**Delivery quadcopter with cargo box**

**Who needs it and why**
- Parcel operators in mountain districts carry medicine and food between villages whose roads are slow or closed.
- We want a small electric quadcopter with a cargo box that one person can load, launch and service.

**Volume and price**
- 100 aircraft a year.
- A middle-priced working tool. Cost matters, but less than repair in the field.

**Cargo and flight**
- Payload: 1 kg, in pieces up to 140 x 190 x 115 mm. The box must insulate.
- Loaded hover: 0.23 hours, with a fifth of the battery's energy left.
- Full thrust: at least 1.6 times the loaded weight, for gusts and climbs.

**Size and mass**
- Stands ready to fly, box on, in a van bay 950 x 950 mm and 520 mm high.
- At most 4.2 kg without goods.

**Landing places**
- Rough ground sloping up to 10 degrees, with 60 mm free under everything that hangs.
- Touchdown at 0.5 m/s with full payload.
- Outdoor use, including light rain.

**Must work with**
- Our ground station: telemetry on 920 MHz, hand control on 2.4 GHz.
- Satellite positioning, a live view ahead, and a height reading over the last 10 m of descent.

**Handling and service**
- Box and battery are changed without tools.
- A person at the aircraft can make the rotor drives dead without relying on software.
- A bent arm is replaced with hand tools, as one unit.

**Left open**
- Construction, materials, processes and suppliers.

**Design reasoning**

**What the brief turns into**

I budget 3.5 kg without goods, but the pieces as sized come to an estimated 3.81 kg, so I calculate with that. With 1 kg of goods that is 4.81 kg, or 47 N, so each rotor holds 11.8 N in hover. Three cases size the structure:

- Full thrust: 22 N on each arm.
- Touchdown: stopping from 0.5 m/s in about 2 mm means 0.5² / (2 x 0.00192) = 65 m/s². That puts 65 N on the goods and 4.81 x 65 / 4 = 78 N on each foot.
- Skid: with friction near 0.8, a foot also sees about 60 N sideways.

**Decisions**

1. **Rotors at the corners of the bay.** With an arm pointing straight ahead, 381 mm propellers in a 950 mm bay leave motors 569 mm apart across the centre. Neighbouring discs then clear by only 569 / √2 - 381 = 21 mm, and one arm stands in the camera's view. Arms on the diagonals, with motors on a 480 mm square, leave 99 mm between discs and need 861 mm.

2. **Direct drive on 15 x 5 propellers.** Ideal hover power for 11.8 N on a 0.114 m² disc is 77 W, or 307 W for four. With losses and electronics I estimate 590 W.

   | Each rotor | Needed | Available |
   |---|---|---|
   | Hover | 0.24 N m at 4,700 rpm | 0.3 N m rated |
   | Full thrust, 22 N | 0.45 N m at 6,400 rpm | 19 A x 0.024 = 0.456 N m |

   The 30 A speed controllers are limited to 19 A. Two 5 x 11 x 5 bearings carry each rotor, and no gearbox is needed.

3. **An 8 Ah six-cell battery.** Hover for 0.23 h takes 136 Wh of its 178 Wh and leaves 24%. A 6 Ah pack would be about 275 g lighter and cut hover to about 540 W, but that uses 124 of 133 Wh. The 1.1 kg pack lies across the body on a foam-lined tray, held by two hook-and-loop straps.

4. **Tube arms between two plates.** Two 1.5 mm plates stand 26 mm apart, with two split clamps per arm at 56 and 92 mm from the centre. In a touchdown the 20 x 1 tube carries 78 x (392 - 96) = 23 N m at the outer clamp's edge. Over 270 mm³ that is 85 MPa. The lead hole inside the pod sees about 81 MPa before its notch effect. On a trailing foot, friction pushes outward and adds 60 N x 334 mm = 20 N m, which makes 160 MPa at the clamp and about 220 MPa at the hole. Thrust alone gives 20 MPa. A 16 x 1 tube has half the stiffness and would double the 0.6 mm deflection at full thrust.

   Plates and tubes are aluminium 6061-T6. Carbon laminate would be lighter, but aluminium is cheaper and can be laser cut. The mass limit allows it so far.

5. **Legs under the motors.** Upright legs beside a 190 mm box would stand perhaps 250 mm apart. Under the motors, leaning out 10.5 degrees, the feet stand 555 mm apart and leave the box free to approach. The legs are 8 x 6.5 carbon tube in slit clamps, so a broken one is replaced alone.

6. **One pod for everything at the arm's end.** It holds the tube, motor plate, leg and speed controller. Its closed bays and crossing bores would need several moulded pieces. At 400 a year I sinter it in PA12 as one. A glue area of 2,000 mm² at 10 mm radius takes the skid's 60 N x 334 mm = 20 N m at 1 MPa, and a pin backs it up. The controller's heat leaves through a pad into an aluminium cover.

7. **A strapped foam box.** Rails would tie the operator to one special box. A 30 mm strap runs over a cradle and round a stock box of 15 mm bead foam. At 90 N the strap pulls the box up with about 45 N. Box and goods weigh 12 N, so about 30 N presses on the cushion. The cradle hangs from a 2 mm plate of 7075-T6 on its own four posts, so cargo parts come off without loosening an arm.

8. **Two formed shells.** At 100 a year, vacuum-formed ASA needs one simple tool per shell. The canopy laps 4 mm over the hull's rim, and foam collars close the arm openings. A dome covers the satellite receiver, which stands ahead of the battery and higher.

9. **A quiet place for the sensors.** The flight controller sits on a brass carrier, 53 g together, on four dampers of 0.4 N/mm. That rings at 28 Hz and passes about a fifth of the shake at 70 Hz, the slowest hover.

10. **A stop without a processor.** A latching button holds the drive switch on the power board. Released or unplugged, it takes the supply from all four arms. At the nose it would sit only 21 mm outside the front rotor's disc, seen from above, and a blade could cut the hand that reaches for it. So it stands on a tail boom: 470 mm of the legs' carbon tube, bonded into two brackets under the payload plate. I estimate that the boom rings near 30 Hz, well under the 70 Hz of the slowest hover.

**How the pieces are made**

- Plates, motor plates, covers and carrier: laser cut. The battery tray is also bent.
- Clamps: milled. Tubes: sawn and drilled. Propeller adapters and caps: turned and drilled.
- Pods, nose housing, brackets, shoes, mast, button holder and cradle: sintered PA12, with openings to blow out powder.
- Canopy and hull: formed, then routed.
- Foam parts: cut from sheet. Strap: cut and sewn. Circuit boards: etched and populated.
- Bought: motors, propellers, speed controllers, battery, radios, sensors, legs, boom tube, feet, box and buckle.

**Where the cables run**

- Supply and signal leads run inside each tube, drop through a grommet to the speed controller, and have slack and a plug at both ends.
- Phase leads cross the tube and rise through a seal to the motor.
- Five leads from the payload plate pass the hull's slot and the deck's grommet, and plug in from above.
- The button's sheathed lead runs inside the boom, whose cut ends are sanded round.

**Order of assembly**

1. Bond and pin the pods to their tubes, then fit motors, controllers, covers and legs.
2. Fit posts and power board to the lower plate, then bolt down the dowelled clamp saddles.
3. Slide the upper clamp halves and the equipped deck over the bolts.
4. Slide in each arm, set its angle with the lock screw, tighten its nuts and plug it in.
5. Add flight controller, hull, payload plate, tray, battery and canopy.
6. Fit the propellers, then strap on the box.

To change an arm, take off canopy, battery and tray, and lift the flight controller to reach the plug. The front left arm also has an aerial lead to unplug.

**Check against the brief**

- Goods' size: met for 140 x 190 x 115 mm. The box floor is 155 x 213 mm, with 128 mm under the lid's lip.
- Insulation: 15 mm foam all round; holding time to be tested.
- Hover time and reserve: to be tested; calculated 0.23 h with 24% left, before the parachute's mass.
- Thrust: to be tested; calculated 88 / 47 = 1.87.
- Bay: met, 861 x 861 x 459 mm in 950 x 950 x 520 mm.
- Mass: to be weighed; estimated 3.81 kg. That leaves 4.2 - 3.81 = 0.39 kg for sprung feet, parachute and a larger battery; whether they fit in it must still be checked.
- Ground clearance: met, 67 mm under the buckle where 60 mm is asked.
- Slope: met for tipping. Even with all mass at the top, it tips at atan(277 / 459) = 31 degrees, against a slope of 10. Sliding is to be tested.
- Touchdown: missed on one foot, otherwise to be tested. Friction on a trailing foot bends the leg with 60 N x 270 mm + 78 N x 49 mm = 20 N m, about 700 MPa, which is near the limit of such tube. It may break the leg, or bend the arm at its lead hole. The clamps' grip against twisting also needs a test. A landing on one foot may bend an arm: on a slope that foot can take up to four times its share of the energy, which doubles the force on its springy arm. With friction that makes 2 x 160 = 320 MPa at the clamp and 2 x 220 = 440 MPa at the lead hole, and 6061-T6 yields at 276 MPa. Sprung feet must lengthen the stop; their travel has to be worked out, and may need longer legs.
- Rain: to be tested. The camera's opening and the hull's cable slot are not sealed; the lens still needs a gasket and the slot a grommet.
- Radio bands, satellite positioning and camera: met, with radios for 920 MHz and 2.4 GHz. Radio range is to be tested.
- Height over the last 10 m: not shown. The rangefinder's 12 m shrink in sunlight and over dark ground, so it must be tried there, and replaced by one of longer range if it falls short.
- Box and battery without tools: met, with a buckle, thumb screws and straps.
- One person: to be tested, above all holding the box up while pulling the strap tight with about 70 N.
- Dead drives: to be tested. The button's boom ends level with the discs' outer edge, 861 / 2 = 430 mm behind the centre. A hand that comes from behind finds it 74 mm outside the nearest disc and about 110 mm below it.
- Arm change: met, with the dismantling above.
- Price: not costed; parts and labour at 100 aircraft a year have to be added up.

Two more points stay open. I estimate arm resonances at 53 and 108 Hz, outside the rotors' 70 to 107 Hz, but the upper one by less than the estimate's error. A sideways one near 90 Hz lies inside that range. Before release, the tube, clamps or pod must be changed until both stand clear of it, and a tap test must confirm it. And with four rotors, losing one motor means losing the aircraft. It could fall on someone, so it needs a parachute with its own trigger and supply. Its size and place have to be worked out, and the added mass means sizing the battery again. Near the ground a parachute can't open in time, so the handbook has the operator keep people clear of the landing place.

**Falls and bent arms**

The model below has neither the parachute nor the sprung feet yet. Both hold up its release: the parachute because people can be hurt, the feet because a landing on a slope can bend an arm.

design.py (build123d, millimetres) builds the pieces and their assembly, and ends with product, the parts list, where each made piece names the folder of its shop programs. Its other words: bodies: what moves as one, the first standing still; joins: how the copies of a body hold; joints: a tree, each at 0 in the pose drawn; cables: drawn only; order: each copy with the way it comes from, and how far; show: about six seconds of the product at work; carries: the load of its use; yearly: how many are made in a year; spec: the ratings, loads, sizes and flows of such a product; drives: what moves each axis; tools: tool points with their payload; balances: it walks, flies, swims or balances. Part 1 of 3:

FILE: design.py
"""Delivery quadcopter with a cargo box. The nose points to -y; left and right are -x and +x."""
import functools
import math

from build123d import *


# ---- Layout
MOTOR_SQUARE = 480
MOTOR_AT = MOTOR_SQUARE / math.sqrt(2)  # from the centre, along an arm
ARM_Z = 334
ARMS = {"front left": 225, "front right": 315, "rear right": 45, "rear left": 135}
M25_CLEAR, M3_CLEAR, M4_CLEAR = 2.9, 3.4, 4.5
M3_INSERT, M4_INSERT = 4, 5.6  # holes for heat-set inserts
SMALL_PILOT, LARGE_PILOT = 1.7, 2.3  # holes for 2.2 and 2.9 tapping screws
SMA_HOLE = 6.5  # SMA bulkhead, 1/4-36

TUBE_D, TUBE_WALL, TUBE_L = 20, 1, 303
PLATE_T = 1.5
CLAMP_W, CLAMP_T, CLAMP_H, CLAMP_GAP, CLAMP_CORNER, CLAMP_LEAD = 34, 8, 13, 0.3, 1, 0.8
CLAMP_AT, BOLT_Y = (56, 92), 13.5
DOWEL_D, DOWEL_L, DOWEL_GRIP, DOWEL_HOLE, DOWEL_CLEAR = 3, 6, 2.5, 2.98, 3.2  # locates a saddle on the lower plate
LOCK_HOLE = 3.1  # takes the tip of the screw that clocks an arm
LOWER_Z = ARM_Z - CLAMP_H - PLATE_T  # underside of the lower plate
UPPER_Z = ARM_Z + CLAMP_H
DECK_Z = UPPER_Z + PLATE_T
LOWER_PLAN = (88, 92, 92, 139, 8)  # half width, front, rear, x + y of the diagonal sides, corner radius
UPPER_PLAN = (112, 129, 116, 146, 8)
LOWER_WINDOWS = [(0, 0, 50, 50)]  # x, y, width, length
LOWER_BAYS = [(0, 38, 68, 11, 41), (180, 38, 68, 11, 41), (90, 38, 62, 11, 35), (270, 38, 73, 11, 44)]  # angle, from, to, half widths
UPPER_WINDOWS = [(0, 0, 64, 54), (0, -48, 42, 20), (62, 0, 28, 36), (-62, 0, 28, 36), (0, -76, 46, 22), (0, 97, 70, 10)]
UPPER_BAYS = [(90, 41, 84, 16, 50)]
DECK_GROMMET, DECK_GROMMET_Y = (20, 15, 25, 2), -104  # hole, bore, flanges' diameter and thickness
WINDOW_R, ARM_WINDOW_D = 5, 26
COLLAR_D, COLLAR_L, COLLAR_AT, COLLAR_GRIP = 27, 10, 103.5, 0.8
NOTCH_D = 25  # canopy and hull squeeze the collar's foam by about 30%

# ---- Canopy and hull: height, then the plan as above
CANOPY_ROWS = [(331, 122, 136, 122, 156, 22), (370, 119.5, 133.5, 119.5, 152.5, 22), (396, 112, 131, 111, 147, 22), (405, 106, 128, 104, 142, 20)]
ROOF_ROWS = [(423.5, 104.5, 126.5, 100, 140, 20), (427, 103.5, 125.5, 99, 138.5, 19), (428.5, 100.5, 122.5, 96, 134.5, 16)]
CROWN_ROWS = [(427.5, 80, 54, 88, 112, 12), (431.5, 74, 48, 82, 103.5, 9)]
ROOF_SLOPE = 3.5  # the roof falls toward the tail
DOME_Y, DOME_Z, DOME_R = -78, 418, 41
CANOPY_WALL = 1.2
VENT_D, VENT_RISE, VENT_TURN = 6, 33, 19  # the vent's place on the dome, as angles
HULL_WALL = 1.2
HULL_SPACER, HULL_SCREWS = 10, [(75, 0), (-75, 0), (0, 84), (0, -84)]
HULL_ROWS = [(LOWER_Z - HULL_SPACER - HULL_WALL, 84, 112, 100, 138, 20), (322, 107, 128, 115, 148.5, 20), (329, 119, 133, 119, 152, 20), (335, 119.5, 133.5, 119.5, 152.7, 20)]
HULL_SLOT = (0, -121, 28, 12)  # way for the nose's cables
POST_HOLE, WIRE_HOLE = 8, 10  # a wire hole passes a four-pin plug
THUMB_Z, THUMB_OFFSET, THUMB_ANGLES = 357, 38, (45, 90, 135, 270)  # one at the tail, one beside each rear arm, one behind the nose
SHOE_W, SHOE_T, SHOE_LEDGE, SHOE_RISE, SHOE_SPIGOT, SHOE_HOLE = 16, 2, 5, 2.5, 5, 5.1
WASHER_D, WASHER_T, WASHER_SQUEEZE = 7, 1, 0.2  # rubber, which seals the hole and keeps the thumb screw from turning
BRACKET_W, BRACKET_DEEP, BRACKET_TOP, BRACKET_SCREWS = 20, 12, 5, [(-8.5, 6), (-8.5, -6)]

# ---- Pod: the origin is where the motor's axis meets the tube's, x points outward
TUBE_END = 14
POD_TOP, POD_BOTTOM, POD_STEP, POD_CORNER = 17, -24.5, -14, 2.5
POD_WALL, SLEEVE_WALL, POD_ROOF, GLUE_LINE = 1.4, 1.1, 3.5, 0.1  # the head carries motor and leg; the sleeve is only a cover
POD_SEAM = (0.8, 0.3)  # width and depth of the line between sleeve and head
SLEEVE_ROWS = [(-133, 11.6, -11.6, 11.6, 6.5, 6.5), (-113, 13.5, POD_BOTTOM, 14, 6.5, 2), (-97, 15, POD_BOTTOM, 16, 6.5, 2.5), (POD_STEP + 4, 15, POD_BOTTOM, POD_TOP - 0.2, 6.5, 2.5)]  # x, half width, bottom, top, bevels above and below
NECK_SEAT, HEAD_SEAT, BULKHEAD = -122, -22, -8  # where the neck's seat ends and the head's begins; the wall between dry bay and vented head
HATCH = (-105, -23, 19)  # opening under the speed controller: from, to, width
COVER, COVER_T, COVER_SCREWS = (-112, -15, 23), 1.5, [(x, y) for x in (-108, -19) for y in (8, -8)]
LAMP, LAMP_X, LAMP_HOLE_X, LAMP_GROMMET = (25, 8, 3), -72, -91, (6, 4, 9, 1.5)
DRAIN_X, COAX_X, COVER_HOLE = -101, -27, 4
ESC, ESC_X, ESC_PLAY, ESC_RIB = (40, 18, 12), -57, 0.3, 3
HEAT_PAD, HEAT_PAD_SQUEEZE = (36, 16, 1), 0.2
ESC_SUPPLY_Z, ESC_LAMP_Z, ESC_PHASE_Z, PHASE_PITCH = 8.7, 3.4, 4.2, 4.8  # its sockets, over its underside
BULLET_D, BULLET_IN, BULLET_SLEEVE, BULLET_OUT = 3.5, 4, 4.5, 8
POWER_HOLE_X, LEAD_HOLE, LEAD_BORE, LEAD_D = -98, 11, 9, 3  # 16 AWG silicone wire
PHASE_SPREAD = 2.4  # the phase leads stand in a triangle of this radius
SEAL_D, SEAL_L, SEAL_NECK = 12, 5.5, 10.6
GROMMET_L, GROMMET_GRIP, GROMMET_FLANGE = 4, 0.5, 1
HEAD_ROWS = [(-26, POD_STEP, 18, 15.5, 1, 6), (POD_TOP, POD_STEP, 21, 16, 1, 6)]  # z, inner end, outer end, half width, bevels inside and outside
SOCKET_Z = -64
SOCKET_ROWS = [(SOCKET_Z, -9, 12.5, 9, 4, 4), (-27, -13.5, 22, 13, 3, 5), (-9, -13, 27, 14.5, 3, 5), (-6, -13, 25, 14, 3, 5)]
AIR_HOLE_D, AIR_HOLE_Z = 6, 5  # the head breathes through it, and drains beside the leg
INNER_SCREWS, OUTER_SCREWS, BOSS_D, BOSS_H = [(-33, 8), (-33, -8)], [(17, 17), (17, -17)], 7, 6.5
RIB_T, LEG_RIB_Z, LEG_RIB_HOLE, SOCKET_DRAIN, SCREW_RECESS = 1.6, -29, (11, 9), (-7.5, 4), (6.5, 2)
PIN_D, PIN_L, PIN_X, PIN_BOSS = 4, 30, 7, 8
MOTOR_PLATE_T, MOTOR_PLATE_EDGE, MOTOR_PLATE_HOLE = 2, 4, 12
LEG_D, LEG_BORE, LEG_L, LEG_LEAN, LEG_X, LEG_PLAY = 8, 6.5, 308, 10.5, 3.6, 0.1
LEG_CLAMP_H, LEG_SLIT, LEG_SCREW_AT, SCREW_SEAT, SCREW_SINK_D, NUT_POCKET = 12, (1, 16), (9.3, -58), 3.5, 6, 5.7  # the socket's mouth is a slit clamp
FOOT_D, FOOT_GRIP, FOOT_BORE, FOOT_SEAT = 10, 12, 7.5, -1
BLADE, BLADE_X = (15, 5, 44), -24

# ---- Motor 3515 and propeller 15 x 5
MOTOR_D, MOTOR_H, MOTOR_TOP_D, MOTOR_BASE_D, MOTOR_BASE_H = 42, 38, 32, 40, 6
MOTOR_PCD, PROP_SPAN, PROP_PILOT = 25, 12, 4  # 4 x M3 on 25 below; 2 x M3 at 12 and a 4 pilot above
BASE_WINDOW_AT, BASE_WINDOW_D = 13.5, 8  # cooling air; the leads leave by the inner one
STATOR_D, STACK, STACK_Z, SLOTS, POLES, AIR_GAP, MAGNET_T, STEM_D = 35, 15, 11, 12, 14, 0.3, 2, 14
SHAFT_D, BEARING_D, BEARING_W, BEARING_SPLIT, BEARING_Z = 5, 11, 5, 7, (1.5, 25)  # two 685ZZ
CLIP_D, CLIP_GROOVE, CLIP_T = 9, 4, 0.7
ADAPTER_D, ADAPTER_H, ADAPTER_FLANGE, ADAPTER_FLANGE_H, ADAPTER_PILOT_H, ADAPTER_BORE_H, ADAPTER_SINK, ADAPTER_SINK_D = 20, 12, 30, 1.5, 5, 6, 6, 6
CAP_D, CAP_H, EDGE = 22, 2.5, 0.5
PROP_D, PROP_PITCH, PROP_HUB_D, PROP_HUB_H, PROP_REST = 381, 127, 22, 6, 70
BLADE_ROWS = [(7, 15, 5, 0), (14, 16, 5, 0), (28, 22, 4.2, 0.45), (48, 32, 3.4, 0.85), (72, 36, 3, 1), (100, 34, 2.6, 1), (130, 28, 2.1, 1), (160, 21, 1.6, 1), (180, 14, 1.2, 1), (PROP_D / 2, 6, 0.8, 1)]  # radius, chord, thickness, share of the pitch
MOTOR_Z = POD_TOP + MOTOR_PLATE_T
ADAPTER_Z = MOTOR_Z + MOTOR_H
PROP_Z = ADAPTER_Z + ADAPTER_H

# ---- Electrics under the canopy
BOARD_T, BOARD_SPACER, BOARD_HOLE = 1.6, 5, 3.2
POWER_WING, POWER_REACH, POWER_WAIST, POWER_HOLE_AT = 20, (70, 58, 86), 47, 32  # half width of a wing; side, front and rear; x + y of the arm edges; the inner holes
POWER_SCREWS = [(POWER_HOLE_AT, 0), (-POWER_HOLE_AT, 0), (0, -POWER_HOLE_AT), (15, 81), (-15, 81)]  # the last two take the battery plug's push
POWER_Z = LOWER_Z + PLATE_T + BOARD_SPACER
ARM_SOCKET_AT, XT90_Y, PLUG_GRIP = 28, 74, 0.05
UNPLUG = 7  # an arm's plug draws back so far before the tube's grommet
XT90_PINS, XT90_HOLE, XT30_PINS, XT30_HOLE = [(-5.45, 0), (5.45, 0)], 4.7, [(-2.5, -4), (-2.5, 1)], 1.9
POWER_SOCKETS = {"controller": (0, -42, 0), "computer": (0, -52, 0), "button": (-13, -52, 0), "radio": (62, 0, 90)}
CONTROLLER, CONTROLLER_SCREWS = (64, 50), [(x, y) for x in (-28, 28) for y in (-21, 21)]
DAMPERS, DAMPER_H, DAMPER_D, DAMPER_NECK, DAMPER_BORE, DAMPER_FLANGE = [(x, y) for x in (-40, 40) for y in (-15, 15)], 6, 9, 5, 3, (7, 1.5)
CARRIER_OUTLINE, CARRIER_WINDOWS, CARRIER_T = [(33, -27), (46, -19), (46, 19), (33, 27)], [(0, 0, 44, 36), (35, 0, 12, 16), (-35, 0, 12, 16)], 1.5
CLINCH_D, CLINCH_L = 4.2, 4
CARRIER_Z = DECK_Z + DAMPER_H
CONTROLLER_Z, COMPUTER_Z = CARRIER_Z + CLINCH_L, DECK_Z + BOARD_SPACER
CONTROLLER_SOCKETS = {"power": (0, -22, 0), "satellite": (-17, -22, 0), "computer": (17, -22, 0), "buzzer": (29, -8, 90), "radio": (29, 8, 90), "receiver": (-29, 8, 270)}
COMPUTER, COMPUTER_Y, COMPUTER_SCREWS = (65, 30), -76, [(x, y) for x in (-29, 29) for y in (-11.5, 11.5)]
RADIO, RADIO_AT, RECEIVER, RECEIVER_AT = (24, 36, 10), (88, 4), (20, 32, 8), (-88, 4)
MAST_FOOT, MAST_TOP, MAST_W, MAST_T, PUCK_D, PUCK_H, PUCK_LEAD = 41, 428, 20, 3, 50, 15, (-8, 14)
BATTERY, PAD_T = (170, 68, 50), 3
TRAY_SPACER, TRAY_T, TRAY_LIP, TRAY_EAR = 20, 1.5, 14, 14
TRAY_SCREWS = [(x, y) for x in (-66, 66) for y in (-40, 40)]  # on ears, clear of the battery and its pad
TRAY_WINDOWS = [(0, 0, 44, 46), (53, 0, 42, 26), (-53, 0, 42, 26)]
TRAY_Z = DECK_Z + TRAY_SPACER
BATTERY_Z = TRAY_Z + TRAY_T + PAD_T
TIE_X, TIE_W, TIE_T = 38, 20, 1.2
SIDE_AERIAL_AT, SIDE_AERIAL_D, SIDE_AERIAL_KNEE, SIDE_AERIAL_L, SIDE_AERIAL_LEAN, SIDE_AERIAL_HOLE = (105, -25), 11, 30, 100, 4.5, 14

# ---- Nose and cargo
POST_L, PAYLOAD_T = 15, 2
POSTS = [(x, y) for x in (-48, 48) for y in (-81, 81)]
PAYLOAD_Z = LOWER_Z - POST_L - PAYLOAD_T
PAYLOAD_OUTLINE = [(27, -194), (27, -152), (72, -122), (72, -100), (63, -84), (63, 40), (55, 88), (41, 88), (45, 34), (36, 20)]  # the right half
PAYLOAD_WINDOWS, PAYLOAD_BAYS = [(0, -54, 72, 66), (0, 0, 38, 24)], [(270, 96, 136, 46, 14)]
NOSE_W, NOSE_WALL, NOSE_FRONT, NOSE_BACK, NOSE_H = 53, 2, -194, -138, 64
NOSE_BROW, NOSE_RIDGE, NOSE_HEEL = 44, (-174, -166), 20  # height of the upright front, the top's two edges, height of the back
NOSE_SCREWS, NOSE_BOSS, NOSE_NOTCH, LENS_HOLE = [(-21, -165), (21, -165)], (8, 11), (28, 18), 24
CAMERA, CAMERA_Y, CAMERA_SPACER, CAMERA_SCREW_X, LENS_D, LENS_L = (29, 16, 29), -169, 20, 10, 22, 14
RANGER, RANGER_Y, RANGER_SCREW_X, RANGER_WINDOW = (38, 12, 12), -184, 15, (20, 8)
AERIAL_Y, AERIAL_D, AERIAL_L = -150, 8, 105
BOOM_X, BOOM_DROP, BOOM_L = -56, 11, 470  # cut from the legs' tube
BOOM_BRACKET, BOOM_BRACKETS, BOOM_SCREWS = (12, 20), (-62, 36), (-6, 6)  # width and length; their places along the boom, and their screws'
BUTTON_D, BUTTON_L, BUTTON_RISE, BUTTON_PLAY, BUTTON_NUT = 12, 24, 2.5, 0.3, (14, 2)
HOLDER_D, HOLDER_BORE, HOLDER_PANEL, HOLDER_CAGE, HOLDER_GRIP = 21, 17, 4, 28, 14  # the last three are lengths, from the button's face to the boom
BUZZER_AT, BUZZER_D, BUZZER_H = (66, -112), 9, 6
BOX_W, BOX_L, BOX_Z, BOX_SEAM, BOX_TOP = 190, 248, 76, 225, 245
BOX_CORNER, BOX_EDGE, LID_EDGE, BOX_DRAFT = 12, 8, 8, 1
BOX_WALL, LID_SPIGOT, LID_LIP, LID_PLAY = 15, 6, 8, 0.5
CUSHION, CUSHION_SQUEEZE = (148, 50, 25), 5  # open-cell polyurethane, 6 kPa at this squeeze
CUSHION_WINDOWS = [(x, 0, 50, 26) for x in (-35, 35)]
CRADLE_Z = BOX_TOP + CUSHION[2] - CUSHION_SQUEEZE
CRADLE_W, CRADLE_L, CRADLE_WALL, SADDLE_H, SADDLE_R, STRAP_SLOT = 76, 42, 2, 7, 5, (32, 3)
CRADLE_SCREWS = [(x, y) for x in (-28, 28) for y in (-12, 12)]
STRAP_W, STRAP_T, STRAP_TAIL, STRAP_LAP = 30, 1, 30, 45
SLIDER, SLIDER_BAR, SLIDER_TILT = (39, 24), 3, 37.5
BUCKLE_W, BUCKLE_H, BUCKLE_Y, BUCKLE_BAR, BUCKLE_BARS = 36, 9, -87, 3.6, (-12, 33)  # the bars' places from the joint of its halves
LOCK_BAR = (-18.5, -0.6)  # the plug's ladder lock, which nips the strap's tail

UP = (Align.CENTER, Align.CENTER, Align.MIN)
DOWN = (Align.CENTER, Align.CENTER, Align.MAX)


def sin(degrees):
    return math.sin(math.radians(degrees))


def cos(degrees):
    return math.cos(math.radians(degrees))


def turned(x, y, degrees):
    return x * cos(degrees) - y * sin(degrees), x * sin(degrees) + y * cos(degrees)


def mirrored(half):
    """A closed outline from its right half."""
    return [*half, *[(-x, y) for x, y in reversed(half)]]


def rounded(corners, radius):
    face = Face(Wire.make_polygon(corners))
    return face.fillet_2d(radius, face.vertices())


def plan(side, front, rear, diagonal, radius):
    """The body's eight-sided plan, with an arm on each diagonal side."""
    return rounded(mirrored([(diagonal - front, -front), (side, side - diagonal), (side, diagonal - side), (diagonal - rear, rear)]), radius)


def windows(places, bays=()):
    """Lightening windows: rounded rectangles, and bays that widen between two arms."""
    return [*[Pos(x, y) * rounded(mirrored([(width / 2, -length / 2), (width / 2, length / 2)]), min(WINDOW_R, length / 2 - 1)) for x, y, width, length in places],
            *[Rot(0, 0, angle - 90) * rounded(mirrored([(near, start), (far, end)]), WINDOW_R) for angle, start, end, near, far in bays]]


BOLTS = [turned(at, y, angle) for angle in ARMS.values() for at in CLAMP_AT for y in (-BOLT_Y, BOLT_Y)]
DOWELS = [turned(at, 0, angle) for angle in ARMS.values() for at in CLAMP_AT]
LOCK_SCREWS = DOWELS[::2]


# ---- Canopy and hull; the origin of each is on the centre line, at its rim
RIM_Z, HULL_TOP = CANOPY_ROWS[0][0], HULL_ROWS[-1][0]
PLAN_SCALES = (1, 1, 1, math.sqrt(2))  # of side, front, rear and diagonal


def inside(rows, wall):
    """The rows of a shell's inner face: each side moves in by the wall, square to its slope."""
    result = []
    for k, (z, *sizes, radius) in enumerate(rows):
        spans = [(a, b) for a, b in zip(rows, rows[1:])][max(k - 1, 0):k + 1]
        leans = [[math.atan((b[i] - a[i]) / scale / (b[0] - a[0])) for a, b in spans] for i, scale in enumerate(PLAN_SCALES, 1)]
        rise = wall * math.sin(sum(leans[0]) / 2) / math.cos((leans[0][0] - leans[0][1]) / 2) if len(spans) == 2 else 0  # the mitre at a knuckle
        sizes = [size + scale * sum(rise * math.tan(a) - wall / math.cos(a) for a in lean) / len(lean) for size, scale, lean in zip(sizes, PLAN_SCALES, leans)]
        result.append((z + rise, *sizes, radius - wall))
    return result


def longer(row, neighbour, length):
    """The row that carries a shell's wall on past its rim."""
    return tuple(a + (a - b) * length / abs(row[0] - neighbour[0]) for a, b in zip(row, neighbour))


@functools.cache
def canopy_body(wall=0, skirt=0):
    """The canopy as a solid; with a wall, the room inside it."""
    sides = inside([*CANOPY_ROWS, ROOF_ROWS[0]], wall)[:-1]
    if skirt:
        sides[0] = longer(sides[0], sides[1], skirt)

    def roof(row, drop, inset):
        z, side, front, rear, diagonal, radius = row
        return Pos(0, 0, z - RIM_Z - wall * drop) * Rot(-ROOF_SLOPE, 0, 0) * plan(side - wall * inset, front - wall * inset, rear - wall * inset, diagonal - wall * inset * math.sqrt(2), radius - wall * inset)

    with BuildPart() as body:
        loft([*(Pos(0, 0, z - RIM_Z) * plan(*sizes) for z, *sizes in sides), *map(roof, ROOF_ROWS, (0.2, 0.7, 1), (1, 0.7, 0.2))], ruled=True)
        loft([roof(row, 1, 0.3) for row in CROWN_ROWS], ruled=True)
        with Locations((0, DOME_Y, DOME_Z - RIM_Z)):
            Sphere(DOME_R - wall, rotation=(0, 90, 0))
    return body.part


def wall_seat(angle, offset, size, scale):
    """A frame on the canopy's outer wall at the thumb screws' height, z pointing out."""
    low, high = CANOPY_ROWS[:2]
    slope = (low[size] - high[size]) / scale / (high[0] - low[0])
    return Rot(0, 0, angle) * Pos(low[size] / scale - slope * (THUMB_Z - low[0]), offset, THUMB_Z) * Rot(0, 90 - math.degrees(math.atan(slope)), 0)


THUMB_SEATS = [wall_seat(angle, *side) for angle, side in zip(THUMB_ANGLES, ((-THUMB_OFFSET, 4, math.sqrt(2)), (0, 3, 1), (THUMB_OFFSET, 4, math.sqrt(2)), (0, 2, 1)))]
WALL_DRAFT = math.degrees(math.atan((CANOPY_ROWS[0][3] - CANOPY_ROWS[1][3]) / (CANOPY_ROWS[1][0] - CANOPY_ROWS[0][0])))
BRACKET_FACE = Pos(0, 0, THUMB_Z - DECK_Z - (CANOPY_WALL + SHOE_T) * sin(WALL_DRAFT)) * Rot(0, 90 - WALL_DRAFT, 0)  # in the bracket's own frame
BRACKETS = [Pos(*tuple((seat * Pos(0, 0, -CANOPY_WALL - SHOE_T)).position)[:2], DECK_Z) * Rot(0, 0, angle) for seat, angle in zip(THUMB_SEATS, THUMB_ANGLES)]
BRACKET_H = THUMB_Z - DECK_Z + BRACKET_TOP
VENT_SEAT = Pos(0, DOME_Y, DOME_Z) * Rot(0, 0, VENT_TURN - 90) * Rot(0, 90 - VENT_RISE, 0) * Pos(0, 0, DOME_R)


def arm_notches(z, way):
    """The four notches that close round the arm collars, open toward way."""
    with BuildPart(mode=Mode.PRIVATE) as notches:
        for angle in ARMS.values():
            with BuildSketch(Plane(origin=(*turned(COLLAR_AT - COLLAR_L, 0, angle), z), x_dir=(*turned(0, 1, angle), 0), z_dir=(*turned(1, 0, angle), 0))):
                Circle(NOTCH_D / 2)
                with Locations((0, way * NOTCH_D / 4)):
                    Rectangle(NOTCH_D, NOTCH_D / 2)
            extrude(amount=3 * COLLAR_L)
    return notches.part


def make_canopy():
    with BuildPart() as canopy:
        add(canopy_body())
        add(canopy_body(CANOPY_WALL, 2), mode=Mode.SUBTRACT)
        add(arm_notches(ARM_Z - RIM_Z, -1), mode=Mode.SUBTRACT)
        with Locations(*[Pos(0, 0, -RIM_Z) * seat for seat in THUMB_SEATS]):
            Cylinder(SHOE_HOLE / 2, 6, mode=Mode.SUBTRACT)
        with Locations(Pos(0, 0, -RIM_Z) * VENT_SEAT):
            Cylinder(VENT_D / 2, 6, mode=Mode.SUBTRACT)
    return canopy.part


@functools.cache
def hull_body(wall=0, skirt=0):
    """The hull as a solid; with a wall, the room inside it."""
    rows = inside(HULL_ROWS, wall)
    if wall:
        rows[0] = longer(rows[0], rows[1], -wall)
    if skirt:
        rows[-1] = longer(rows[-1], rows[-2], skirt)
    with BuildPart() as body:
        loft([Pos(0, 0, z - HULL_TOP) * plan(*sizes) for z, *sizes in rows], ruled=True)
    return body.part


def make_hull():
    with BuildPart() as hull:
        add(hull_body())
        add(hull_body(HULL_WALL, 2), mode=Mode.SUBTRACT)
        add(arm_notches(ARM_Z - HULL_TOP, 1), mode=Mode.SUBTRACT)
        with BuildSketch():
            for spots, d in ((HULL_SCREWS, M3_CLEAR), (POSTS, POST_HOLE), ([SIDE_AERIAL_AT], SIDE_AERIAL_HOLE)):
                with Locations(*spots):
                    Circle(d / 2)
            with Locations(HULL_SLOT[:2]):
                SlotOverall(*HULL_SLOT[2:])
        extrude(amount=HULL_ROWS[0][0] - HULL_TOP - 1, mode=Mode.SUBTRACT)
    return hull.part


def make_canopy_bracket():
    """The origin is on the deck, under the thumb screw's insert; x points out."""
    with BuildPart() as bracket:
        with Locations((1 - (BRACKET_DEEP + 1) / 2, 0)):
            Box(BRACKET_DEEP + 1, BRACKET_W, BRACKET_H, align=UP)
        split(bisect_by=Plane(BRACKET_FACE), keep=Keep.BOTTOM)
        chamfer(bracket.faces().sort_by(Axis.Z)[-1].edges(), 1)
        with Locations(BRACKET_FACE):
            Cylinder(M3_INSERT / 2, 9, align=DOWN, mode=Mode.SUBTRACT)
        with Locations(*BRACKET_SCREWS):
            Cylinder(LARGE_PILOT / 2, 20, align=UP, mode=Mode.SUBTRACT)
    return bracket.part


def make_canopy_shoe():
    """Bonded inside the canopy, in its bracket's frame: the ledge seats on the bracket's top, and the spigot bushes the thumb screw's hole."""
    def face(z, out):
        return (BRACKET_FACE.position.Z - z) * sin(WALL_DRAFT) / cos(WALL_DRAFT) + out / cos(WALL_DRAFT), z

    low, high = THUMB_Z - DECK_Z - BRACKET_TOP, BRACKET_H + SHOE_RISE
    with BuildPart() as shoe:
        with BuildSketch(Plane.XZ):
            Polygon(face(low, SHOE_T / 2), face(low, SHOE_T), face(high, SHOE_T), (-SHOE_LEDGE, high), (-SHOE_LEDGE, BRACKET_H), face(BRACKET_H, 0), face(low + SHOE_T, 0), align=None)
        extrude(amount=SHOE_W / 2, both=True)
        with Locations(BRACKET_FACE):
            Cylinder(SHOE_SPIGOT / 2, SHOE_T + CANOPY_WALL - 0.1, align=UP)
            Cylinder(M3_CLEAR / 2, 4 * SHOE_T, mode=Mode.SUBTRACT)
    return shoe.part


def make_vent_plug():
    with BuildPart() as plug:
        Cylinder(VENT_D / 2 + 1, 1, align=UP)
        chamfer(plug.edges().sort_by(Axis.Z)[-1], 0.6)
        Cylinder(VENT_D / 2, 4, align=DOWN)
        with Locations((0, 0, -CANOPY_WALL - 0.3)):
            Cone(VENT_D / 2, VENT_D / 2 + 0.4, 2, align=DOWN)  # the barb
        Cylinder(VENT_D / 2 - 1, 4, align=DOWN, mode=Mode.SUBTRACT)
    return plug.part


# ---- Centre frame
def frame_plate(outline, cutouts, holes):
    with BuildPart() as plate:
        with BuildSketch():
            add(plan(*outline))
            add(cutouts, mode=Mode.SUBTRACT)
            with PolarLocations(sum(CLAMP_AT) / 2, 4, 45):
                Circle(ARM_WINDOW_D / 2, mode=Mode.SUBTRACT)
            for spots, d in holes:
                with Locations(*spots):
                    Circle(d / 2, mode=Mode.SUBTRACT)
        extrude(amount=PLATE_T)
    return plate.part


def make_lower_plate():
    return frame_plate(LOWER_PLAN, windows(LOWER_WINDOWS, LOWER_BAYS), [(BOLTS + POSTS + HULL_SCREWS + POWER_SCREWS, M3_CLEAR), (DOWELS, DOWEL_CLEAR)])


BRACKET_SPOTS = [tuple((place * Pos(*spot)).position)[:2] for place in BRACKETS for spot in BRACKET_SCREWS]
MAST_SPOTS = [(-MAST_FOOT, DOME_Y), (MAST_FOOT, DOME_Y)]
COMPUTER_SPOTS = [(x, COMPUTER_Y + y) for x, y in COMPUTER_SCREWS]


def make_upper_plate():
    screws = BOLTS + LOCK_SCREWS + TRAY_SCREWS + BRACKET_SPOTS + MAST_SPOTS
    return frame_plate(UPPER_PLAN, windows(UPPER_WINDOWS, UPPER_BAYS),
                       [(screws, M3_CLEAR), (COMPUTER_SPOTS, M25_CLEAR), (DAMPERS, DAMPER_NECK), ([(0, DECK_GROMMET_Y)], DECK_GROMMET[0]), ([SIDE_AERIAL_AT], SMA_HOLE)])


CLAMP_HOLES = [(0, -BOLT_Y), (0, BOLT_Y)]


def clamp(bolt_hole, crown_hole):
    """Half a clamp, under the tube's axis (x), with a lead-in on the side that the arm comes from."""
    with BuildPart() as half:
        with BuildSketch(Plane.YZ) as section:
            with Locations((0, -(CLAMP_H + CLAMP_GAP) / 2)):
                Rectangle(CLAMP_W, CLAMP_H - CLAMP_GAP)
            chamfer(section.vertices().group_by(Axis.Y)[0], CLAMP_CORNER)
            Circle(TUBE_D / 2, mode=Mode.SUBTRACT)
        extrude(amount=CLAMP_T / 2, both=True)
        with Locations(Plane.YZ.offset(CLAMP_T / 2)):
            Cone(TUBE_D / 2, TUBE_D / 2 + CLAMP_LEAD, CLAMP_LEAD, align=DOWN, mode=Mode.SUBTRACT)
        with Locations(*CLAMP_HOLES):
            Hole(bolt_hole / 2)
        Hole(crown_hole / 2)
    return half.part


def make_clamp_saddle():
    """Dowelled to the lower plate and tapped M3: its two bolts hold it down, and stand on as studs for the upper half and the deck."""
    return clamp(3, DOWEL_HOLE)


def make_clamp_half():
    """The upper half, drawn turned over; its crown is tapped M3 for the lock screw."""
    return clamp(M3_CLEAR, 3)


TUBE_START = TUBE_END - TUBE_L
LOCK_X, PHASE_X = CLAMP_AT[0] - MOTOR_AT, -BASE_WINDOW_AT


def make_arm_tube():
    with BuildPart() as tube:
        with BuildSketch(Plane.YZ.offset(TUBE_START)):
            Circle(TUBE_D / 2)
            Circle(TUBE_D / 2 - TUBE_WALL, mode=Mode.SUBTRACT)
        extrude(amount=TUBE_L)
        with Locations((LOCK_X, 0)):
            Cylinder(LOCK_HOLE / 2, TUBE_D, align=UP, mode=Mode.SUBTRACT)
        with Locations((POWER_HOLE_X, 0)):
            Cylinder(LEAD_HOLE / 2, TUBE_D, align=DOWN, mode=Mode.SUBTRACT)
        with Locations((PHASE_X, 0)):
            Cylinder(LEAD_HOLE / 2, 2 * TUBE_D, mode=Mode.SUBTRACT)
        with Locations((PIN_X, 0)):
            Cylinder((PIN_D + GLUE_LINE) / 2, 2 * TUBE_D, rotation=(90, 0, 0), mode=Mode.SUBTRACT)
    return tube.part


def ring(outer, bore, height):
    with BuildPart() as part:
        Cylinder(outer / 2, height, align=UP)
        Hole(bore / 2)
    return part.part


def make_grommet(hole, bore):
    """Its flange lies on z = 0, and its neck points down into the hole."""
    with BuildPart() as grommet:
        Cylinder(hole / 2 + GROMMET_FLANGE, GROMMET_FLANGE, align=UP)
        Cylinder((hole + GROMMET_GRIP) / 2, GROMMET_L, align=DOWN)
        chamfer(grommet.edges().sort_by(Axis.Z)[0], EDGE)
        Hole(bore / 2)
    return grommet.part


def make_panel_grommet(hole, bore, flange_d, flange_t):
    """For a sheet of the plates' thickness, which lies under z = 0."""
    with BuildPart() as grommet:
        with Locations((0, 0, flange_t / 2), (0, 0, -PLATE_T - flange_t / 2)):
            Cylinder(flange_d / 2, flange_t)
        fillet(grommet.edges().filter_by(GeomType.CIRCLE), 0.4 * flange_t)
        Cylinder(hole / 2, PLATE_T, align=DOWN)
        Hole(bore / 2)
    return grommet.part


def make_arm_collar():
    return ring(COLLAR_D, TUBE_D - COLLAR_GRIP, COLLAR_L)


# ---- Pod, sintered in one piece and bonded to its tube
ACROSS, ALONG = Rot(-90, 0, 0), Rot(0, 90, 0)  # z turned to y, and to x
LYING = Location(Plane(origin=(0, 0, 0), x_dir=(0, 1, 0), z_dir=(1, 0, 0)))  # a connector on its side, its mouth toward +x
LEG_MOUTH = Pos(LEG_X, 0, SOCKET_Z) * Rot(0, -LEG_LEAN, 0)  # z runs up the leg
FOOT_AT = -(ARM_Z + SOCKET_Z - FOOT_D / 2) / cos(LEG_LEAN)  # centre of the foot's round end
LEG_TOP = FOOT_AT + FOOT_SEAT + LEG_L
LEG_SCREW = Pos(LEG_SCREW_AT[0], 0, LEG_SCREW_AT[1]) * ACROSS
MOTOR_SCREWS = [turned(MOTOR_PCD / 2, 0, angle) for angle in (45, 135, 225, 315)]
PHASES = [turned(PHASE_SPREAD, 0, angle) for angle in (300, 180, 60)]
ESC_Z = POD_BOTTOM + HEAT_PAD[2] - HEAT_PAD_SQUEEZE


def sleeve_section(x, half, bottom, top, above, below, wall=0):
    side = [(half - below - 0.4 * wall, bottom + wall), (half - wall, bottom + below + 0.4 * wall), (half - wall, top - above - 0.4 * wall), (half - above - 0.4 * wall, top - wall)]
    return Plane.YZ.offset(x) * rounded(mirrored(side), POD_CORNER - wall)


def head_section(z, inner, outer, half, near, far, wall=0):
    side = [(outer - wall, half - far - 0.4 * wall), (outer - far - 0.4 * wall, half - wall), (inner + near + 0.4 * wall, half - wall), (inner + wall, half - near - 0.4 * wall)]
    return Pos(0, 0, z) * Face(Wire.make_polygon([*side, *[(x, -y) for x, y in reversed(side)]]))


def between(row, neighbour, place):
    """The row at this place, on the line through two rows."""
    return tuple(a + (b - a) * (place - row[0]) / (neighbour[0] - row[0]) for a, b in zip(row, neighbour))


def pod_rooms():
    """The pod's two hollows: the dry bay in the sleeve, and the vented room in head and leg socket."""
    wide, seat_r = 2 * HEAD_ROWS[1][3], TUBE_D / 2 + GLUE_LINE + RIB_T
    with BuildPart(mode=Mode.PRIVATE) as rooms:
        loft([head_section(*between(*HEAD_ROWS, z), POD_WALL) for z in (HEAD_ROWS[0][0] + POD_WALL, POD_TOP - POD_ROOF)], ruled=True)
        loft([head_section(*row, POD_WALL) for row in (between(*SOCKET_ROWS[:2], SOCKET_Z + LEG_CLAMP_H), SOCKET_ROWS[1], between(*SOCKET_ROWS[1:3], SOCKET_ROWS[2][0] - EDGE))], ruled=True)
        with Locations((BULKHEAD, 0, LEG_RIB_Z)):
            Box(wide, wide, 2 * wide, align=(Align.MAX, Align.CENTER, Align.MIN), mode=Mode.SUBTRACT)
        loft([sleeve_section(*row, SLEEVE_WALL) for row in (between(*SLEEVE_ROWS[:2], NECK_SEAT), *SLEEVE_ROWS[1:])], ruled=True)
        # The tube's seat, with its end wall, the pin's boss and the boss round the phase leads
        with Locations(Pos(HEAD_SEAT, 0) * ALONG):
            Cylinder(seat_r, TUBE_END + RIB_T - HEAD_SEAT, align=UP, mode=Mode.SUBTRACT)
        with Locations(Pos(PIN_X, 0) * ACROSS):
            Cylinder(PIN_BOSS / 2, wide, mode=Mode.SUBTRACT)
        with Locations((HEAD_SEAT, 0, TUBE_D / 4)):
            Box(BULKHEAD + RIB_T - HEAD_SEAT, LEAD_HOLE + 4 * RIB_T, POD_TOP, align=(Align.MIN, Align.CENTER, Align.MIN), mode=Mode.SUBTRACT)
        # The leg's sleeve, the rib round its top, and the web that stands it on the tube's seat
        with Locations(LEG_MOUTH):
            Cylinder(LEG_D / 2 + RIB_T, LEG_TOP + 2 * RIB_T, align=UP, mode=Mode.SUBTRACT)
        with BuildSketch(Plane.XY.offset(LEG_RIB_Z)):
            Rectangle(2 * wide, wide)
            with Locations((LEG_RIB_HOLE[0], 0)):
                Circle(LEG_RIB_HOLE[1] / 2, mode=Mode.SUBTRACT)
        extrude(amount=RIB_T, mode=Mode.SUBTRACT)
        with Locations((BULKHEAD, 0, LEG_RIB_Z)):
            Box(LEG_X - BULKHEAD, 2 * RIB_T, POD_TOP - LEG_RIB_Z, align=(Align.MIN, Align.CENTER, Align.MIN), mode=Mode.SUBTRACT)
        # Two ribs that seat the speed controller, with a cheek and an end stop at each of its corners
        with Locations((ESC_X, 0, ESC_Z)):
            with Locations((0, 0, ESC[2])), GridLocations(ESC[0] - ESC_RIB, 1, 2, 1):
                Box(ESC_RIB + 2 * RIB_T, wide, TUBE_D / 2, align=UP, mode=Mode.SUBTRACT)
            with Locations((0, 0, ESC[2] / 2)), GridLocations(ESC[0] - ESC_RIB, ESC[1] + ESC_PLAY, 2, 2):
                Box(ESC_RIB + 2 * RIB_T, 2 * RIB_T, ESC[2] / 2, align=UP, mode=Mode.SUBTRACT)
        # Bosses for the cover's screws, each joined to its side wall
        with Locations(*[(x, math.copysign(abs(y) + 2, y), POD_BOTTOM) for x, y in COVER_SCREWS]):
            Box(6, 9.6, BOSS_H + 1, align=UP, mode=Mode.SUBTRACT)
    return rooms.part


def make_pod():
    rooms, wide = pod_rooms(), 2 * HEAD_ROWS[1][3] + 2
    with BuildPart() as pod:
        loft([sleeve_section(*row) for row in SLEEVE_ROWS], ruled=True)
        with BuildSketch(Plane.YZ.offset(POD_STEP)):
            Rectangle(wide, 2 * wide)
            add(Plane.YZ.offset(POD_STEP).to_local_coords(sleeve_section(*between(*SLEEVE_ROWS[2:], POD_STEP), POD_SEAM[1])), mode=Mode.SUBTRACT)
        extrude(amount=-POD_SEAM[0], mode=Mode.SUBTRACT)
        for rows in (HEAD_ROWS, SOCKET_ROWS):
            loft([head_section(*row) for row in rows], ruled=True)
        add(rooms, mode=Mode.SUBTRACT)
        # Lugs and blind holes for the motor plate's inserts, and recesses for the motor's screws
        with BuildSketch(Plane.XY.offset(POD_TOP)):
            for x, y in (INNER_SCREWS[0], OUTER_SCREWS[0]):
                with Locations((x, 0)):
                    SlotCenterToCenter(2 * y, BOSS_D, rotation=90)
        extrude(amount=-BOSS_H)
        for spots, d, deep in ((INNER_SCREWS + OUTER_SCREWS, M3_INSERT, BOSS_H - POD_WALL), (MOTOR_SCREWS, *SCREW_RECESS)):
            with Locations((0, 0, POD_TOP)), Locations(*spots):
                Cylinder(d / 2, deep, align=DOWN, mode=Mode.SUBTRACT)
        # The tube's bore, its pin, the phase leads' way and the air hole
        with Locations(Pos(TUBE_END, 0) * ALONG):
            Cylinder(TUBE_D / 2 + GLUE_LINE, TUBE_L, align=DOWN, mode=Mode.SUBTRACT)
        with Locations(Pos(SLEEVE_ROWS[0][0], 0) * ALONG):
            Cone(TUBE_D / 2 + EDGE, TUBE_D / 2, 2 * EDGE, align=UP, mode=Mode.SUBTRACT)
        with Locations(Pos(PIN_X, 0) * ACROSS):
            Cylinder((PIN_D + GLUE_LINE) / 2, wide, mode=Mode.SUBTRACT)
        with Locations((PHASE_X, 0)):
            Cylinder(LEAD_HOLE / 2, POD_TOP, align=UP, mode=Mode.SUBTRACT)
            Cylinder(LEAD_BORE / 2, TUBE_D / 2 + 2 * RIB_T, align=DOWN, mode=Mode.SUBTRACT)
        with Locations(Pos(TUBE_END + RIB_T, 0, AIR_HOLE_Z) * ALONG):
            Cylinder(AIR_HOLE_D / 2, TUBE_D, align=UP, mode=Mode.SUBTRACT)
        # The hatch, the speed controller's nest and the cover's screws
        with Locations(((HATCH[0] + HATCH[1]) / 2, 0, POD_BOTTOM)):
            Box(HATCH[1] - HATCH[0], HATCH[2], 2 * POD_WALL + 1, mode=Mode.SUBTRACT)
        with Locations((ESC_X, 0, ESC_Z)):
            Box(ESC[0] + ESC_PLAY, ESC[1] + ESC_PLAY, ESC[2], align=UP, mode=Mode.SUBTRACT)
        with Locations((0, 0, POD_BOTTOM)), Locations(*COVER_SCREWS):
            Cylinder(SMALL_PILOT / 2, BOSS_H - EDGE, align=UP, mode=Mode.SUBTRACT)
        # The leg's socket with its lead-in, drain, slit and clamp screw
        with Locations(LEG_MOUTH * Pos(0, 0, -2)):
            Cylinder((LEG_D + LEG_PLAY) / 2, LEG_TOP + 2, align=UP, mode=Mode.SUBTRACT)
            Cone(LEG_D / 2 + 1, LEG_D / 2, 4, align=UP, mode=Mode.SUBTRACT)
            with Locations((SOCKET_DRAIN[0], 0)):
                Cylinder(SOCKET_DRAIN[1] / 2, LEG_CLAMP_H + 5, align=UP, mode=Mode.SUBTRACT)
        with Locations((LEG_X, 0, SOCKET_Z)):
            Box(wide, *LEG_SLIT, align=(Align.MIN, Align.CENTER, Align.MIN), mode=Mode.SUBTRACT)
        with Locations(LEG_SCREW):
            Cylinder(M3_CLEAR / 2, wide, mode=Mode.SUBTRACT)
        with Locations(LEG_SCREW * Pos(0, 0, -SCREW_SEAT)):
            Cylinder(SCREW_SINK_D / 2, wide, align=DOWN, mode=Mode.SUBTRACT)
        with BuildSketch(LEG_SCREW * Pos(0, 0, SCREW_SEAT)):
            RegularPolygon(NUT_POCKET / 2, 6, major_radius=False, rotation=30)
        extrude(amount=wide, mode=Mode.SUBTRACT)
    return pod.part


def make_motor_plate():
    (inner_x, inner_y), (outer_x, outer_y), edge = INNER_SCREWS[0], OUTER_SCREWS[0], MOTOR_PLATE_EDGE
    side = [(inner_x - edge, inner_y + edge), (0, outer_y + edge), (outer_x + edge, outer_y + edge)]
    with BuildPart() as plate:
        with BuildSketch():
            add(rounded([*[(x, -y) for x, y in side], *reversed(side)], edge))
            with Locations(*INNER_SCREWS, *OUTER_SCREWS, *MOTOR_SCREWS):
                Circle(M3_CLEAR / 2, mode=Mode.SUBTRACT)
            Circle(MOTOR_PLATE_HOLE / 2, mode=Mode.SUBTRACT)
            with Locations((PHASE_X, 0)):
                Circle(LEAD_HOLE / 2, mode=Mode.SUBTRACT)
        extrude(amount=MOTOR_PLATE_T)
    return plate.part


def make_phase_seal():
    """Its neck bushes the motor plate. It is slit from its rim to each hole, and goes on over leads that have their plugs; the slits are not drawn"""
    with BuildPart() as seal:
        with Locations((0, 0, -EDGE)):
            Cylinder(SEAL_D / 2, SEAL_L, align=DOWN)
            chamfer(seal.edges().filter_by(GeomType.CIRCLE), 0.6)
            Cylinder(SEAL_NECK / 2, MOTOR_PLATE_T + EDGE, align=UP)
        with Locations(*PHASES):
            Hole(LEAD_D / 2)
    return seal.part


def make_pod_cover():
    with BuildPart() as cover:
        with BuildSketch():
            with Locations(((COVER[0] + COVER[1]) / 2, 0)):
                RectangleRounded(COVER[1] - COVER[0], COVER[2], 4)
            for spots, d in ((COVER_SCREWS, 2.4), ([(LAMP_HOLE_X, 0)], LAMP_GROMMET[0]), ([(DRAIN_X, 0), (COAX_X, 0)], COVER_HOLE)):
                with Locations(*spots):
                    Circle(d / 2, mode=Mode.SUBTRACT)
        extrude(amount=COVER_T)
    return cover.part


def make_leg():
    return ring(LEG_D, LEG_BORE, LEG_L)


def make_foot():
    with BuildPart() as foot:
        with BuildSketch(Plane.XZ):
            with BuildLine():
                Polyline((FOOT_D / 2, 0), (FOOT_D / 2, FOOT_SEAT + FOOT_GRIP), (FOOT_BORE / 2, FOOT_SEAT + FOOT_GRIP), (FOOT_BORE / 2, FOOT_SEAT), (0, FOOT_SEAT), (0, -FOOT_D / 2))
                CenterArc((0, 0), FOOT_D / 2, -90, 90)
            make_face()
        revolve(axis=Axis.Z)
    return foot.part


# The speed controller's sockets, in its own frame: supply and lamp toward the body, the phases toward the motor
ESC_SUPPLY, ESC_LAMP = (Rot(0, 0, 180) * Pos(ESC[0] / 2, 0, z) * LYING for z in (ESC_SUPPLY_Z, ESC_LAMP_Z))
ESC_PHASES = [Pos(ESC[0] / 2, k * PHASE_PITCH, ESC_PHASE_Z) * ALONG for k in (-1, 0, 1)]


def make_speed_controller():
    """A potted block with its sockets."""
    with BuildPart() as esc:
        Box(*ESC, align=UP)
        chamfer(esc.edges().filter_by(Axis.X), EDGE)
        for place, (width, thick, _, _, deep, key) in ((ESC_SUPPLY, XT30), (ESC_LAMP, GH2)):
            extrude(place * plug_nose(width - 1.4, thick - 1.4, key), deep, dir=(1, 0, 0), mode=Mode.SUBTRACT)
        with Locations(*ESC_PHASES):
            Cylinder(BULLET_D / 2, BULLET_IN, align=DOWN, mode=Mode.SUBTRACT)
    return esc.part


def make_phase_plug():
    with BuildPart() as bullet:
        Cylinder(BULLET_SLEEVE / 2, BULLET_OUT, align=UP)
        Cylinder((BULLET_D + PLUG_GRIP) / 2, BULLET_IN, align=DOWN)
        chamfer(bullet.edges().sort_by(Axis.Z)[0], EDGE)
    return bullet.part


def make_heat_pad():
    with BuildPart() as pad:
        Box(*HEAT_PAD, align=UP)
    return pad.part


def block(size, radius):
    """A cased module that stands on z = 0."""
    with BuildPart() as case:
        Box(*size, align=UP)
        fillet(case.edges().filter_by(Axis.Z), radius)
        chamfer(case.faces().sort_by(Axis.Z)[-1].edges(), radius / 3)
    return case.part


def make_lamp():
    return block(LAMP, 3)


def make_blade_aerial():
    return block(BLADE, 2)


# ---- Motor; z = 0 is its mounting face
MAGNET_R = STATOR_D / 2 + AIR_GAP
PROP_SCREWS = [(-PROP_SPAN / 2, 0), (PROP_SPAN / 2, 0)]
ADAPTER_SCREWS = [(0, -PROP_SPAN / 2), (0, PROP_SPAN / 2)]


def make_motor_base():
    with BuildPart() as base:
        Cylinder(MOTOR_BASE_D / 2, MOTOR_BASE_H, align=UP)
        chamfer(base.edges().sort_by(Axis.Z)[0], 1.5)
        Cylinder(STEM_D / 2, BEARING_Z[1] + BEARING_W, align=UP)
        Hole(BEARING_D / 2 - 0.8)
        Cylinder(BEARING_D / 2, BEARING_Z[0] + BEARING_W, align=UP, mode=Mode.SUBTRACT)
        with Locations((0, 0, BEARING_Z[1])):
            Cylinder(BEARING_D / 2, BEARING_W, align=UP, mode=Mode.SUBTRACT)
        with Locations(*MOTOR_SCREWS):
            Hole(3 / 2)
        with PolarLocations(BASE_WINDOW_AT, 4):
            Hole(BASE_WINDOW_D / 2)
    return base.part


def make_motor_stator():
    with BuildPart() as stator:
        with BuildSketch(Plane.XY.offset(STACK_Z)):
            Circle(STATOR_D / 2)
            Circle(STATOR_D / 2 - 1.2, mode=Mode.SUBTRACT)
            with PolarLocations(STATOR_D / 2, SLOTS, 180 / SLOTS):
                Rectangle(4, 1.8, mode=Mode.SUBTRACT)
            with PolarLocations(12.5, SLOTS):
                Rectangle(8.5, 2.2)
            Circle(STEM_D / 2 + 2)
            Circle(STEM_D / 2, mode=Mode.SUBTRACT)
        extrude(amount=STACK)
    return stator.part


def make_motor_winding():
    with BuildPart() as winding:
        with Locations((0, 0, STACK_Z + STACK / 2)), PolarLocations(12.7, SLOTS):
            Box(6.2, 4.8, STACK + 5)
            Box(6.2, 2.2, STACK, mode=Mode.SUBTRACT)
        with Locations((0, 0, STACK_Z - 3)):
            add(ring(28, 23, 1))  # the links from coil to coil
    return winding.part


def make_motor_magnets():
    with BuildPart() as magnets:
        with Locations((0, 0, STACK_Z - 1)):
            add(ring(2 * (MAGNET_R + MAGNET_T), 2 * MAGNET_R, STACK + 1))
        with Locations((0, 0, STACK_Z)), PolarLocations(MAGNET_R + MAGNET_T / 2, POLES):
            Box(2 * MAGNET_T, 1.6, STACK, align=UP, mode=Mode.SUBTRACT)
    return magnets.part


def make_motor_bell():
    shoulder, bearing, yoke, groove = MOTOR_H - 6, BEARING_Z[1] + BEARING_W, MAGNET_R + MAGNET_T, BEARING_Z[0] - CLIP_T
    with BuildPart() as bell:
        with BuildSketch(Plane.XZ):
            Polygon((0, 0.2), (SHAFT_D / 2, 0.2), (SHAFT_D / 2, groove), (CLIP_GROOVE / 2, groove), (CLIP_GROOVE / 2, BEARING_Z[0]), (SHAFT_D / 2, BEARING_Z[0]), (SHAFT_D / 2, bearing),
                    (BEARING_SPLIT / 2, bearing), (BEARING_SPLIT / 2, bearing + 1), (9, bearing + 1), (10, MOTOR_H - 2), (MOTOR_TOP_D / 2 - 1, MOTOR_H - 2), (yoke, shoulder - 1),
                    (yoke, MOTOR_BASE_H + 0.5), (MOTOR_D / 2, MOTOR_BASE_H + 0.5), (MOTOR_D / 2, shoulder), (MOTOR_TOP_D / 2, MOTOR_H),
                    (PROP_PILOT / 2 - 0.01, MOTOR_H), (PROP_PILOT / 2 - 0.01, MOTOR_H + 3.6), (PROP_PILOT / 2 - 0.4, MOTOR_H + 4), (0, MOTOR_H + 4), align=None)
        revolve(axis=Axis.Z)
        with Locations((0, 0, MOTOR_H)), Locations(*ADAPTER_SCREWS):
            Cylinder(3 / 2, 5.5, align=DOWN, mode=Mode.SUBTRACT)
        with BuildSketch(Plane.XY.offset(MOTOR_H)):
            with PolarLocations(MOTOR_TOP_D / 2 + 1.4, 6):
                SlotOverall(8, 2.2, rotation=90)  # cooling air
        extrude(amount=-7, mode=Mode.SUBTRACT)
    return bell.part


def make_bearing_outer():
    return ring(BEARING_D, BEARING_SPLIT + 0.1, BEARING_W)


def make_bearing_inner():
    return ring(BEARING_SPLIT, SHAFT_D, BEARING_W)


def make_motor_clip():
    with BuildPart() as clip:
        add(ring(CLIP_D - 2, CLIP_GROOVE, CLIP_T))
        with Locations((CLIP_D / 2, 0)):
            Box(CLIP_D - 2, 2.6, 4, mode=Mode.SUBTRACT)
    return clip.part


ADAPTER_PROFILE = [(0, 0), (ADAPTER_FLANGE / 2, 0), (ADAPTER_FLANGE / 2, ADAPTER_FLANGE_H - EDGE), (ADAPTER_FLANGE / 2 - EDGE, ADAPTER_FLANGE_H), (ADAPTER_D / 2, ADAPTER_FLANGE_H),
                   (ADAPTER_D / 2, ADAPTER_H - EDGE), (ADAPTER_D / 2 - EDGE, ADAPTER_H), (PROP_PILOT / 2 - 0.03, ADAPTER_H), (PROP_PILOT / 2 - 0.03, ADAPTER_H + ADAPTER_PILOT_H - EDGE),
                   (PROP_PILOT / 2 - 0.03 - EDGE, ADAPTER_H + ADAPTER_PILOT_H), (0, ADAPTER_H + ADAPTER_PILOT_H)]


def make_adapter():
    with BuildPart() as adapter:
        with BuildSketch(Plane.XZ):
            Polygon(*ADAPTER_PROFILE, align=None)
        revolve(axis=Axis.Z)
        Cylinder(PROP_PILOT / 2, ADAPTER_BORE_H, align=UP, mode=Mode.SUBTRACT)
        Cone(PROP_PILOT / 2 + 0.3, PROP_PILOT / 2, 0.3, align=UP, mode=Mode.SUBTRACT)
        with Locations((0, 0, ADAPTER_H)):
            with Locations(*ADAPTER_SCREWS):
                CounterBoreHole(M3_CLEAR / 2, ADAPTER_SINK_D / 2, ADAPTER_SINK)
            with Locations(*PROP_SCREWS):
                Hole(3 / 2)
    return adapter.part


def make_propeller_cap():
    with BuildPart() as cap:
        Cylinder(CAP_D / 2, CAP_H, align=UP)
        chamfer(cap.edges().sort_by(Axis.Z)[-1], 2 * EDGE)
        with Locations(*PROP_SCREWS):
            Hole(M3_CLEAR / 2)
    return cap.part


def blade_section(radius, chord, thick, share, hand):
    """A cambered aerofoil, set at the angle that the pitch gives at this radius."""
    angle = share * math.degrees(math.atan(PROP_PITCH / (2 * math.pi * radius)))
    foil = [(chord / 2 * cos(t), thick / 2 * sin(t) * (1 + 0.4 * share * cos(t)) + 0.035 * share * chord * sin(t) ** 2) for t in range(0, 360, 30)]
    points = [(radius, hand * y, PROP_HUB_H / 2 + z) for y, z in (turned(y, z, angle) for y, z in foil)]
    return Face(Wire([Edge.make_spline(points, periodic=True, parameters=list(range(len(points) + 1)))]))

def propeller(hand):
    blade = Solid.make_loft([blade_section(*row, hand).outer_wire() for row in BLADE_ROWS])
    with BuildPart() as prop:
        Cylinder(PROP_HUB_D / 2, PROP_HUB_H, align=UP, rotation=(0, 0, 90))
        with PolarLocations(0, 2):
            add(blade)
        Cylinder(PROP_PILOT / 2, 3 * PROP_HUB_H, mode=Mode.SUBTRACT)
        with Locations(*PROP_SCREWS):
            Cylinder(3.2 / 2, 3 * PROP_HUB_H, mode=Mode.SUBTRACT)
    return prop.part


def make_propeller_anticlockwise():
    return propeller(1)


def make_propeller_clockwise():
    return propeller(-1)


# ---- Boards, battery and modules
def make_power_board():
    (side, front, rear), wing, waist = POWER_REACH, POWER_WING, POWER_WAIST - POWER_WING
    with BuildPart() as board:
        with BuildSketch():
            add(rounded(mirrored([(wing, -front), (wing, -waist), (waist, -wing), (side, -wing), (side, wing), (waist, wing), (wing, waist), (wing, rear)]), 3))
            with Locations(*POWER_SCREWS):
                Circle(BOARD_HOLE / 2, mode=Mode.SUBTRACT)
            with Locations((0, XT90_Y)), Locations(*XT90_PINS):
                Circle(XT90_HOLE / 2, mode=Mode.SUBTRACT)
            with PolarLocations(ARM_SOCKET_AT, 4, 45), Locations(*XT30_PINS):
                Circle(XT30_HOLE / 2, mode=Mode.SUBTRACT)
        extrude(amount=BOARD_T)
    return board.part


def make_flight_controller():
    with BuildPart() as board:
        with BuildSketch():
            RectangleRounded(*CONTROLLER, 3)
            with Locations(*CONTROLLER_SCREWS):
                Circle(BOARD_HOLE / 2, mode=Mode.SUBTRACT)
        extrude(amount=BOARD_T)
    return board.part


def make_controller_carrier():
    """Its mass, with the flight controller's, tunes the four dampers well under the rotors' speed."""
    with BuildPart() as carrier:
        with BuildSketch():
            add(rounded(mirrored(CARRIER_OUTLINE), 3))
            add(windows(CARRIER_WINDOWS), mode=Mode.SUBTRACT)
            for spots, d in ((DAMPERS, DAMPER_NECK), (CONTROLLER_SCREWS, CLINCH_D)):
                with Locations(*spots):
                    Circle(d / 2, mode=Mode.SUBTRACT)
        extrude(amount=CARRIER_T)
    return carrier.part


def make_damper():
    """A hollow silicone ball on z = 0, with a neck and a button for the sheet at each end."""
    flange_d, flange_t = DAMPER_FLANGE
    with BuildPart() as damper:
        Cylinder(DAMPER_D / 2, DAMPER_H, align=UP)
        fillet(damper.edges().filter_by(GeomType.CIRCLE), 1.2)
        with Locations(Pos(0, 0, DAMPER_H), Rot(180, 0, 0)):
            Cylinder(DAMPER_NECK / 2, PLATE_T, align=UP)
        with Locations(Pos(0, 0, DAMPER_H + PLATE_T), Rot(180, 0, 0) * Pos(0, 0, PLATE_T)):
            Cone(flange_d / 2, DAMPER_NECK / 2, flange_t, align=UP)
        Hole(DAMPER_BORE / 2)
        with Locations((0, 0, DAMPER_H / 2)):
            Cylinder(DAMPER_D / 2 - 1, DAMPER_H - 2, mode=Mode.SUBTRACT)
    return damper.part


def plug_nose(width, thick, key):
    """The keyed section of a plug: two corners are bevelled."""
    return Face(Wire.make_polygon([(-width / 2, -thick / 2), (width / 2 - key, -thick / 2), (width / 2, key - thick / 2), (width / 2, thick / 2 - key), (width / 2 - key, thick / 2), (-width / 2, thick / 2)]))


def socket(width, thick, length, deep, key):
    """A connector's socket; its mouth is at z = 0 and faces +z."""
    with BuildPart() as part:
        Box(width, thick, length, align=DOWN)
        extrude(plug_nose(width - 1.4, thick - 1.4, key), -deep, dir=(0, 0, 1), mode=Mode.SUBTRACT)
    return part.part


def plug(width, thick, length, deep, key):
    with BuildPart() as part:
        Box(width, thick, length, align=UP)
        chamfer(part.faces().sort_by(Axis.Z)[-1].edges(), key / 2)
        extrude(plug_nose(width - 1.4 + PLUG_GRIP, thick - 1.4 + PLUG_GRIP, key), -deep, dir=(0, 0, 1))
    return part.part


# Connectors: width, thickness, socket's length, plug's length outside, depth of entry, key
XT90, XT30 = (22, 11, 17, 22, 12, 2.5), (13, 5.6, 10, 8, 6, 1.2)
GH2, GH4, GH6, GH10 = ((3.2 + 1.25 * pins, 4.2, 5, 3, 3.5, 0.6) for pins in (2, 4, 6, 10))


def make_socket(kind):
    return socket(*kind[:3], *kind[4:])


def make_battery_socket():
    with BuildPart() as part:
        add(make_socket(XT90))
        with Locations((0, 0, -XT90[2])), Locations(*XT90_PINS):
            Cylinder(XT90_HOLE / 2 - 0.1, BOARD_T + 1.5, align=DOWN)
    return part.part


def make_arm_socket():
    with BuildPart() as part:
        add(make_socket(XT30))
        with Locations(*[Pos(across, -XT30[1] / 2, along - XT30[2] / 2) * Rot(90, 0, 0) for along, across in XT30_PINS]):
            Cylinder(XT30_HOLE / 2 - 0.1, BOARD_T + 1.5, align=UP)
    return part.part


def make_plug(kind):
    return plug(*kind[:2], *kind[3:])


def make_computer():
    with BuildPart() as computer:
        with BuildSketch():
            RectangleRounded(*COMPUTER, 3)
            with Locations(*COMPUTER_SCREWS):
                Circle(2.7 / 2, mode=Mode.SUBTRACT)
        extrude(amount=BOARD_T)
        with Locations((0, 0, BOARD_T)):
            with Locations((-6, 0)):
                Box(14, 14, 5, align=UP)  # processor under its heat sink
            with Locations((-6, 0, 2)), GridLocations(3, 1, 4, 1):
                Box(1.5, 14, 3, align=UP, mode=Mode.SUBTRACT)
            with Locations((13, 0)):
                Box(12, 12, 1.6, align=UP)  # wireless module
            with Locations(*[(x, 3 - COMPUTER[1] / 2) for x in (-9, 0, 9)], *[(x, COMPUTER[1] / 2 - 3) for x in (0, 17)]):
                Box(7.5, 6, 4.2, align=UP)  # sockets with their plugs
    return computer.part


def make_radio():
    return block(RADIO, 2)


def make_receiver():
    return block(RECEIVER, 2)


def make_satellite_receiver():
    with BuildPart() as puck:
        Cylinder(PUCK_D / 2, PUCK_H, align=UP)
        fillet(puck.edges().sort_by(Axis.Z)[-1], 5)
    return puck.part
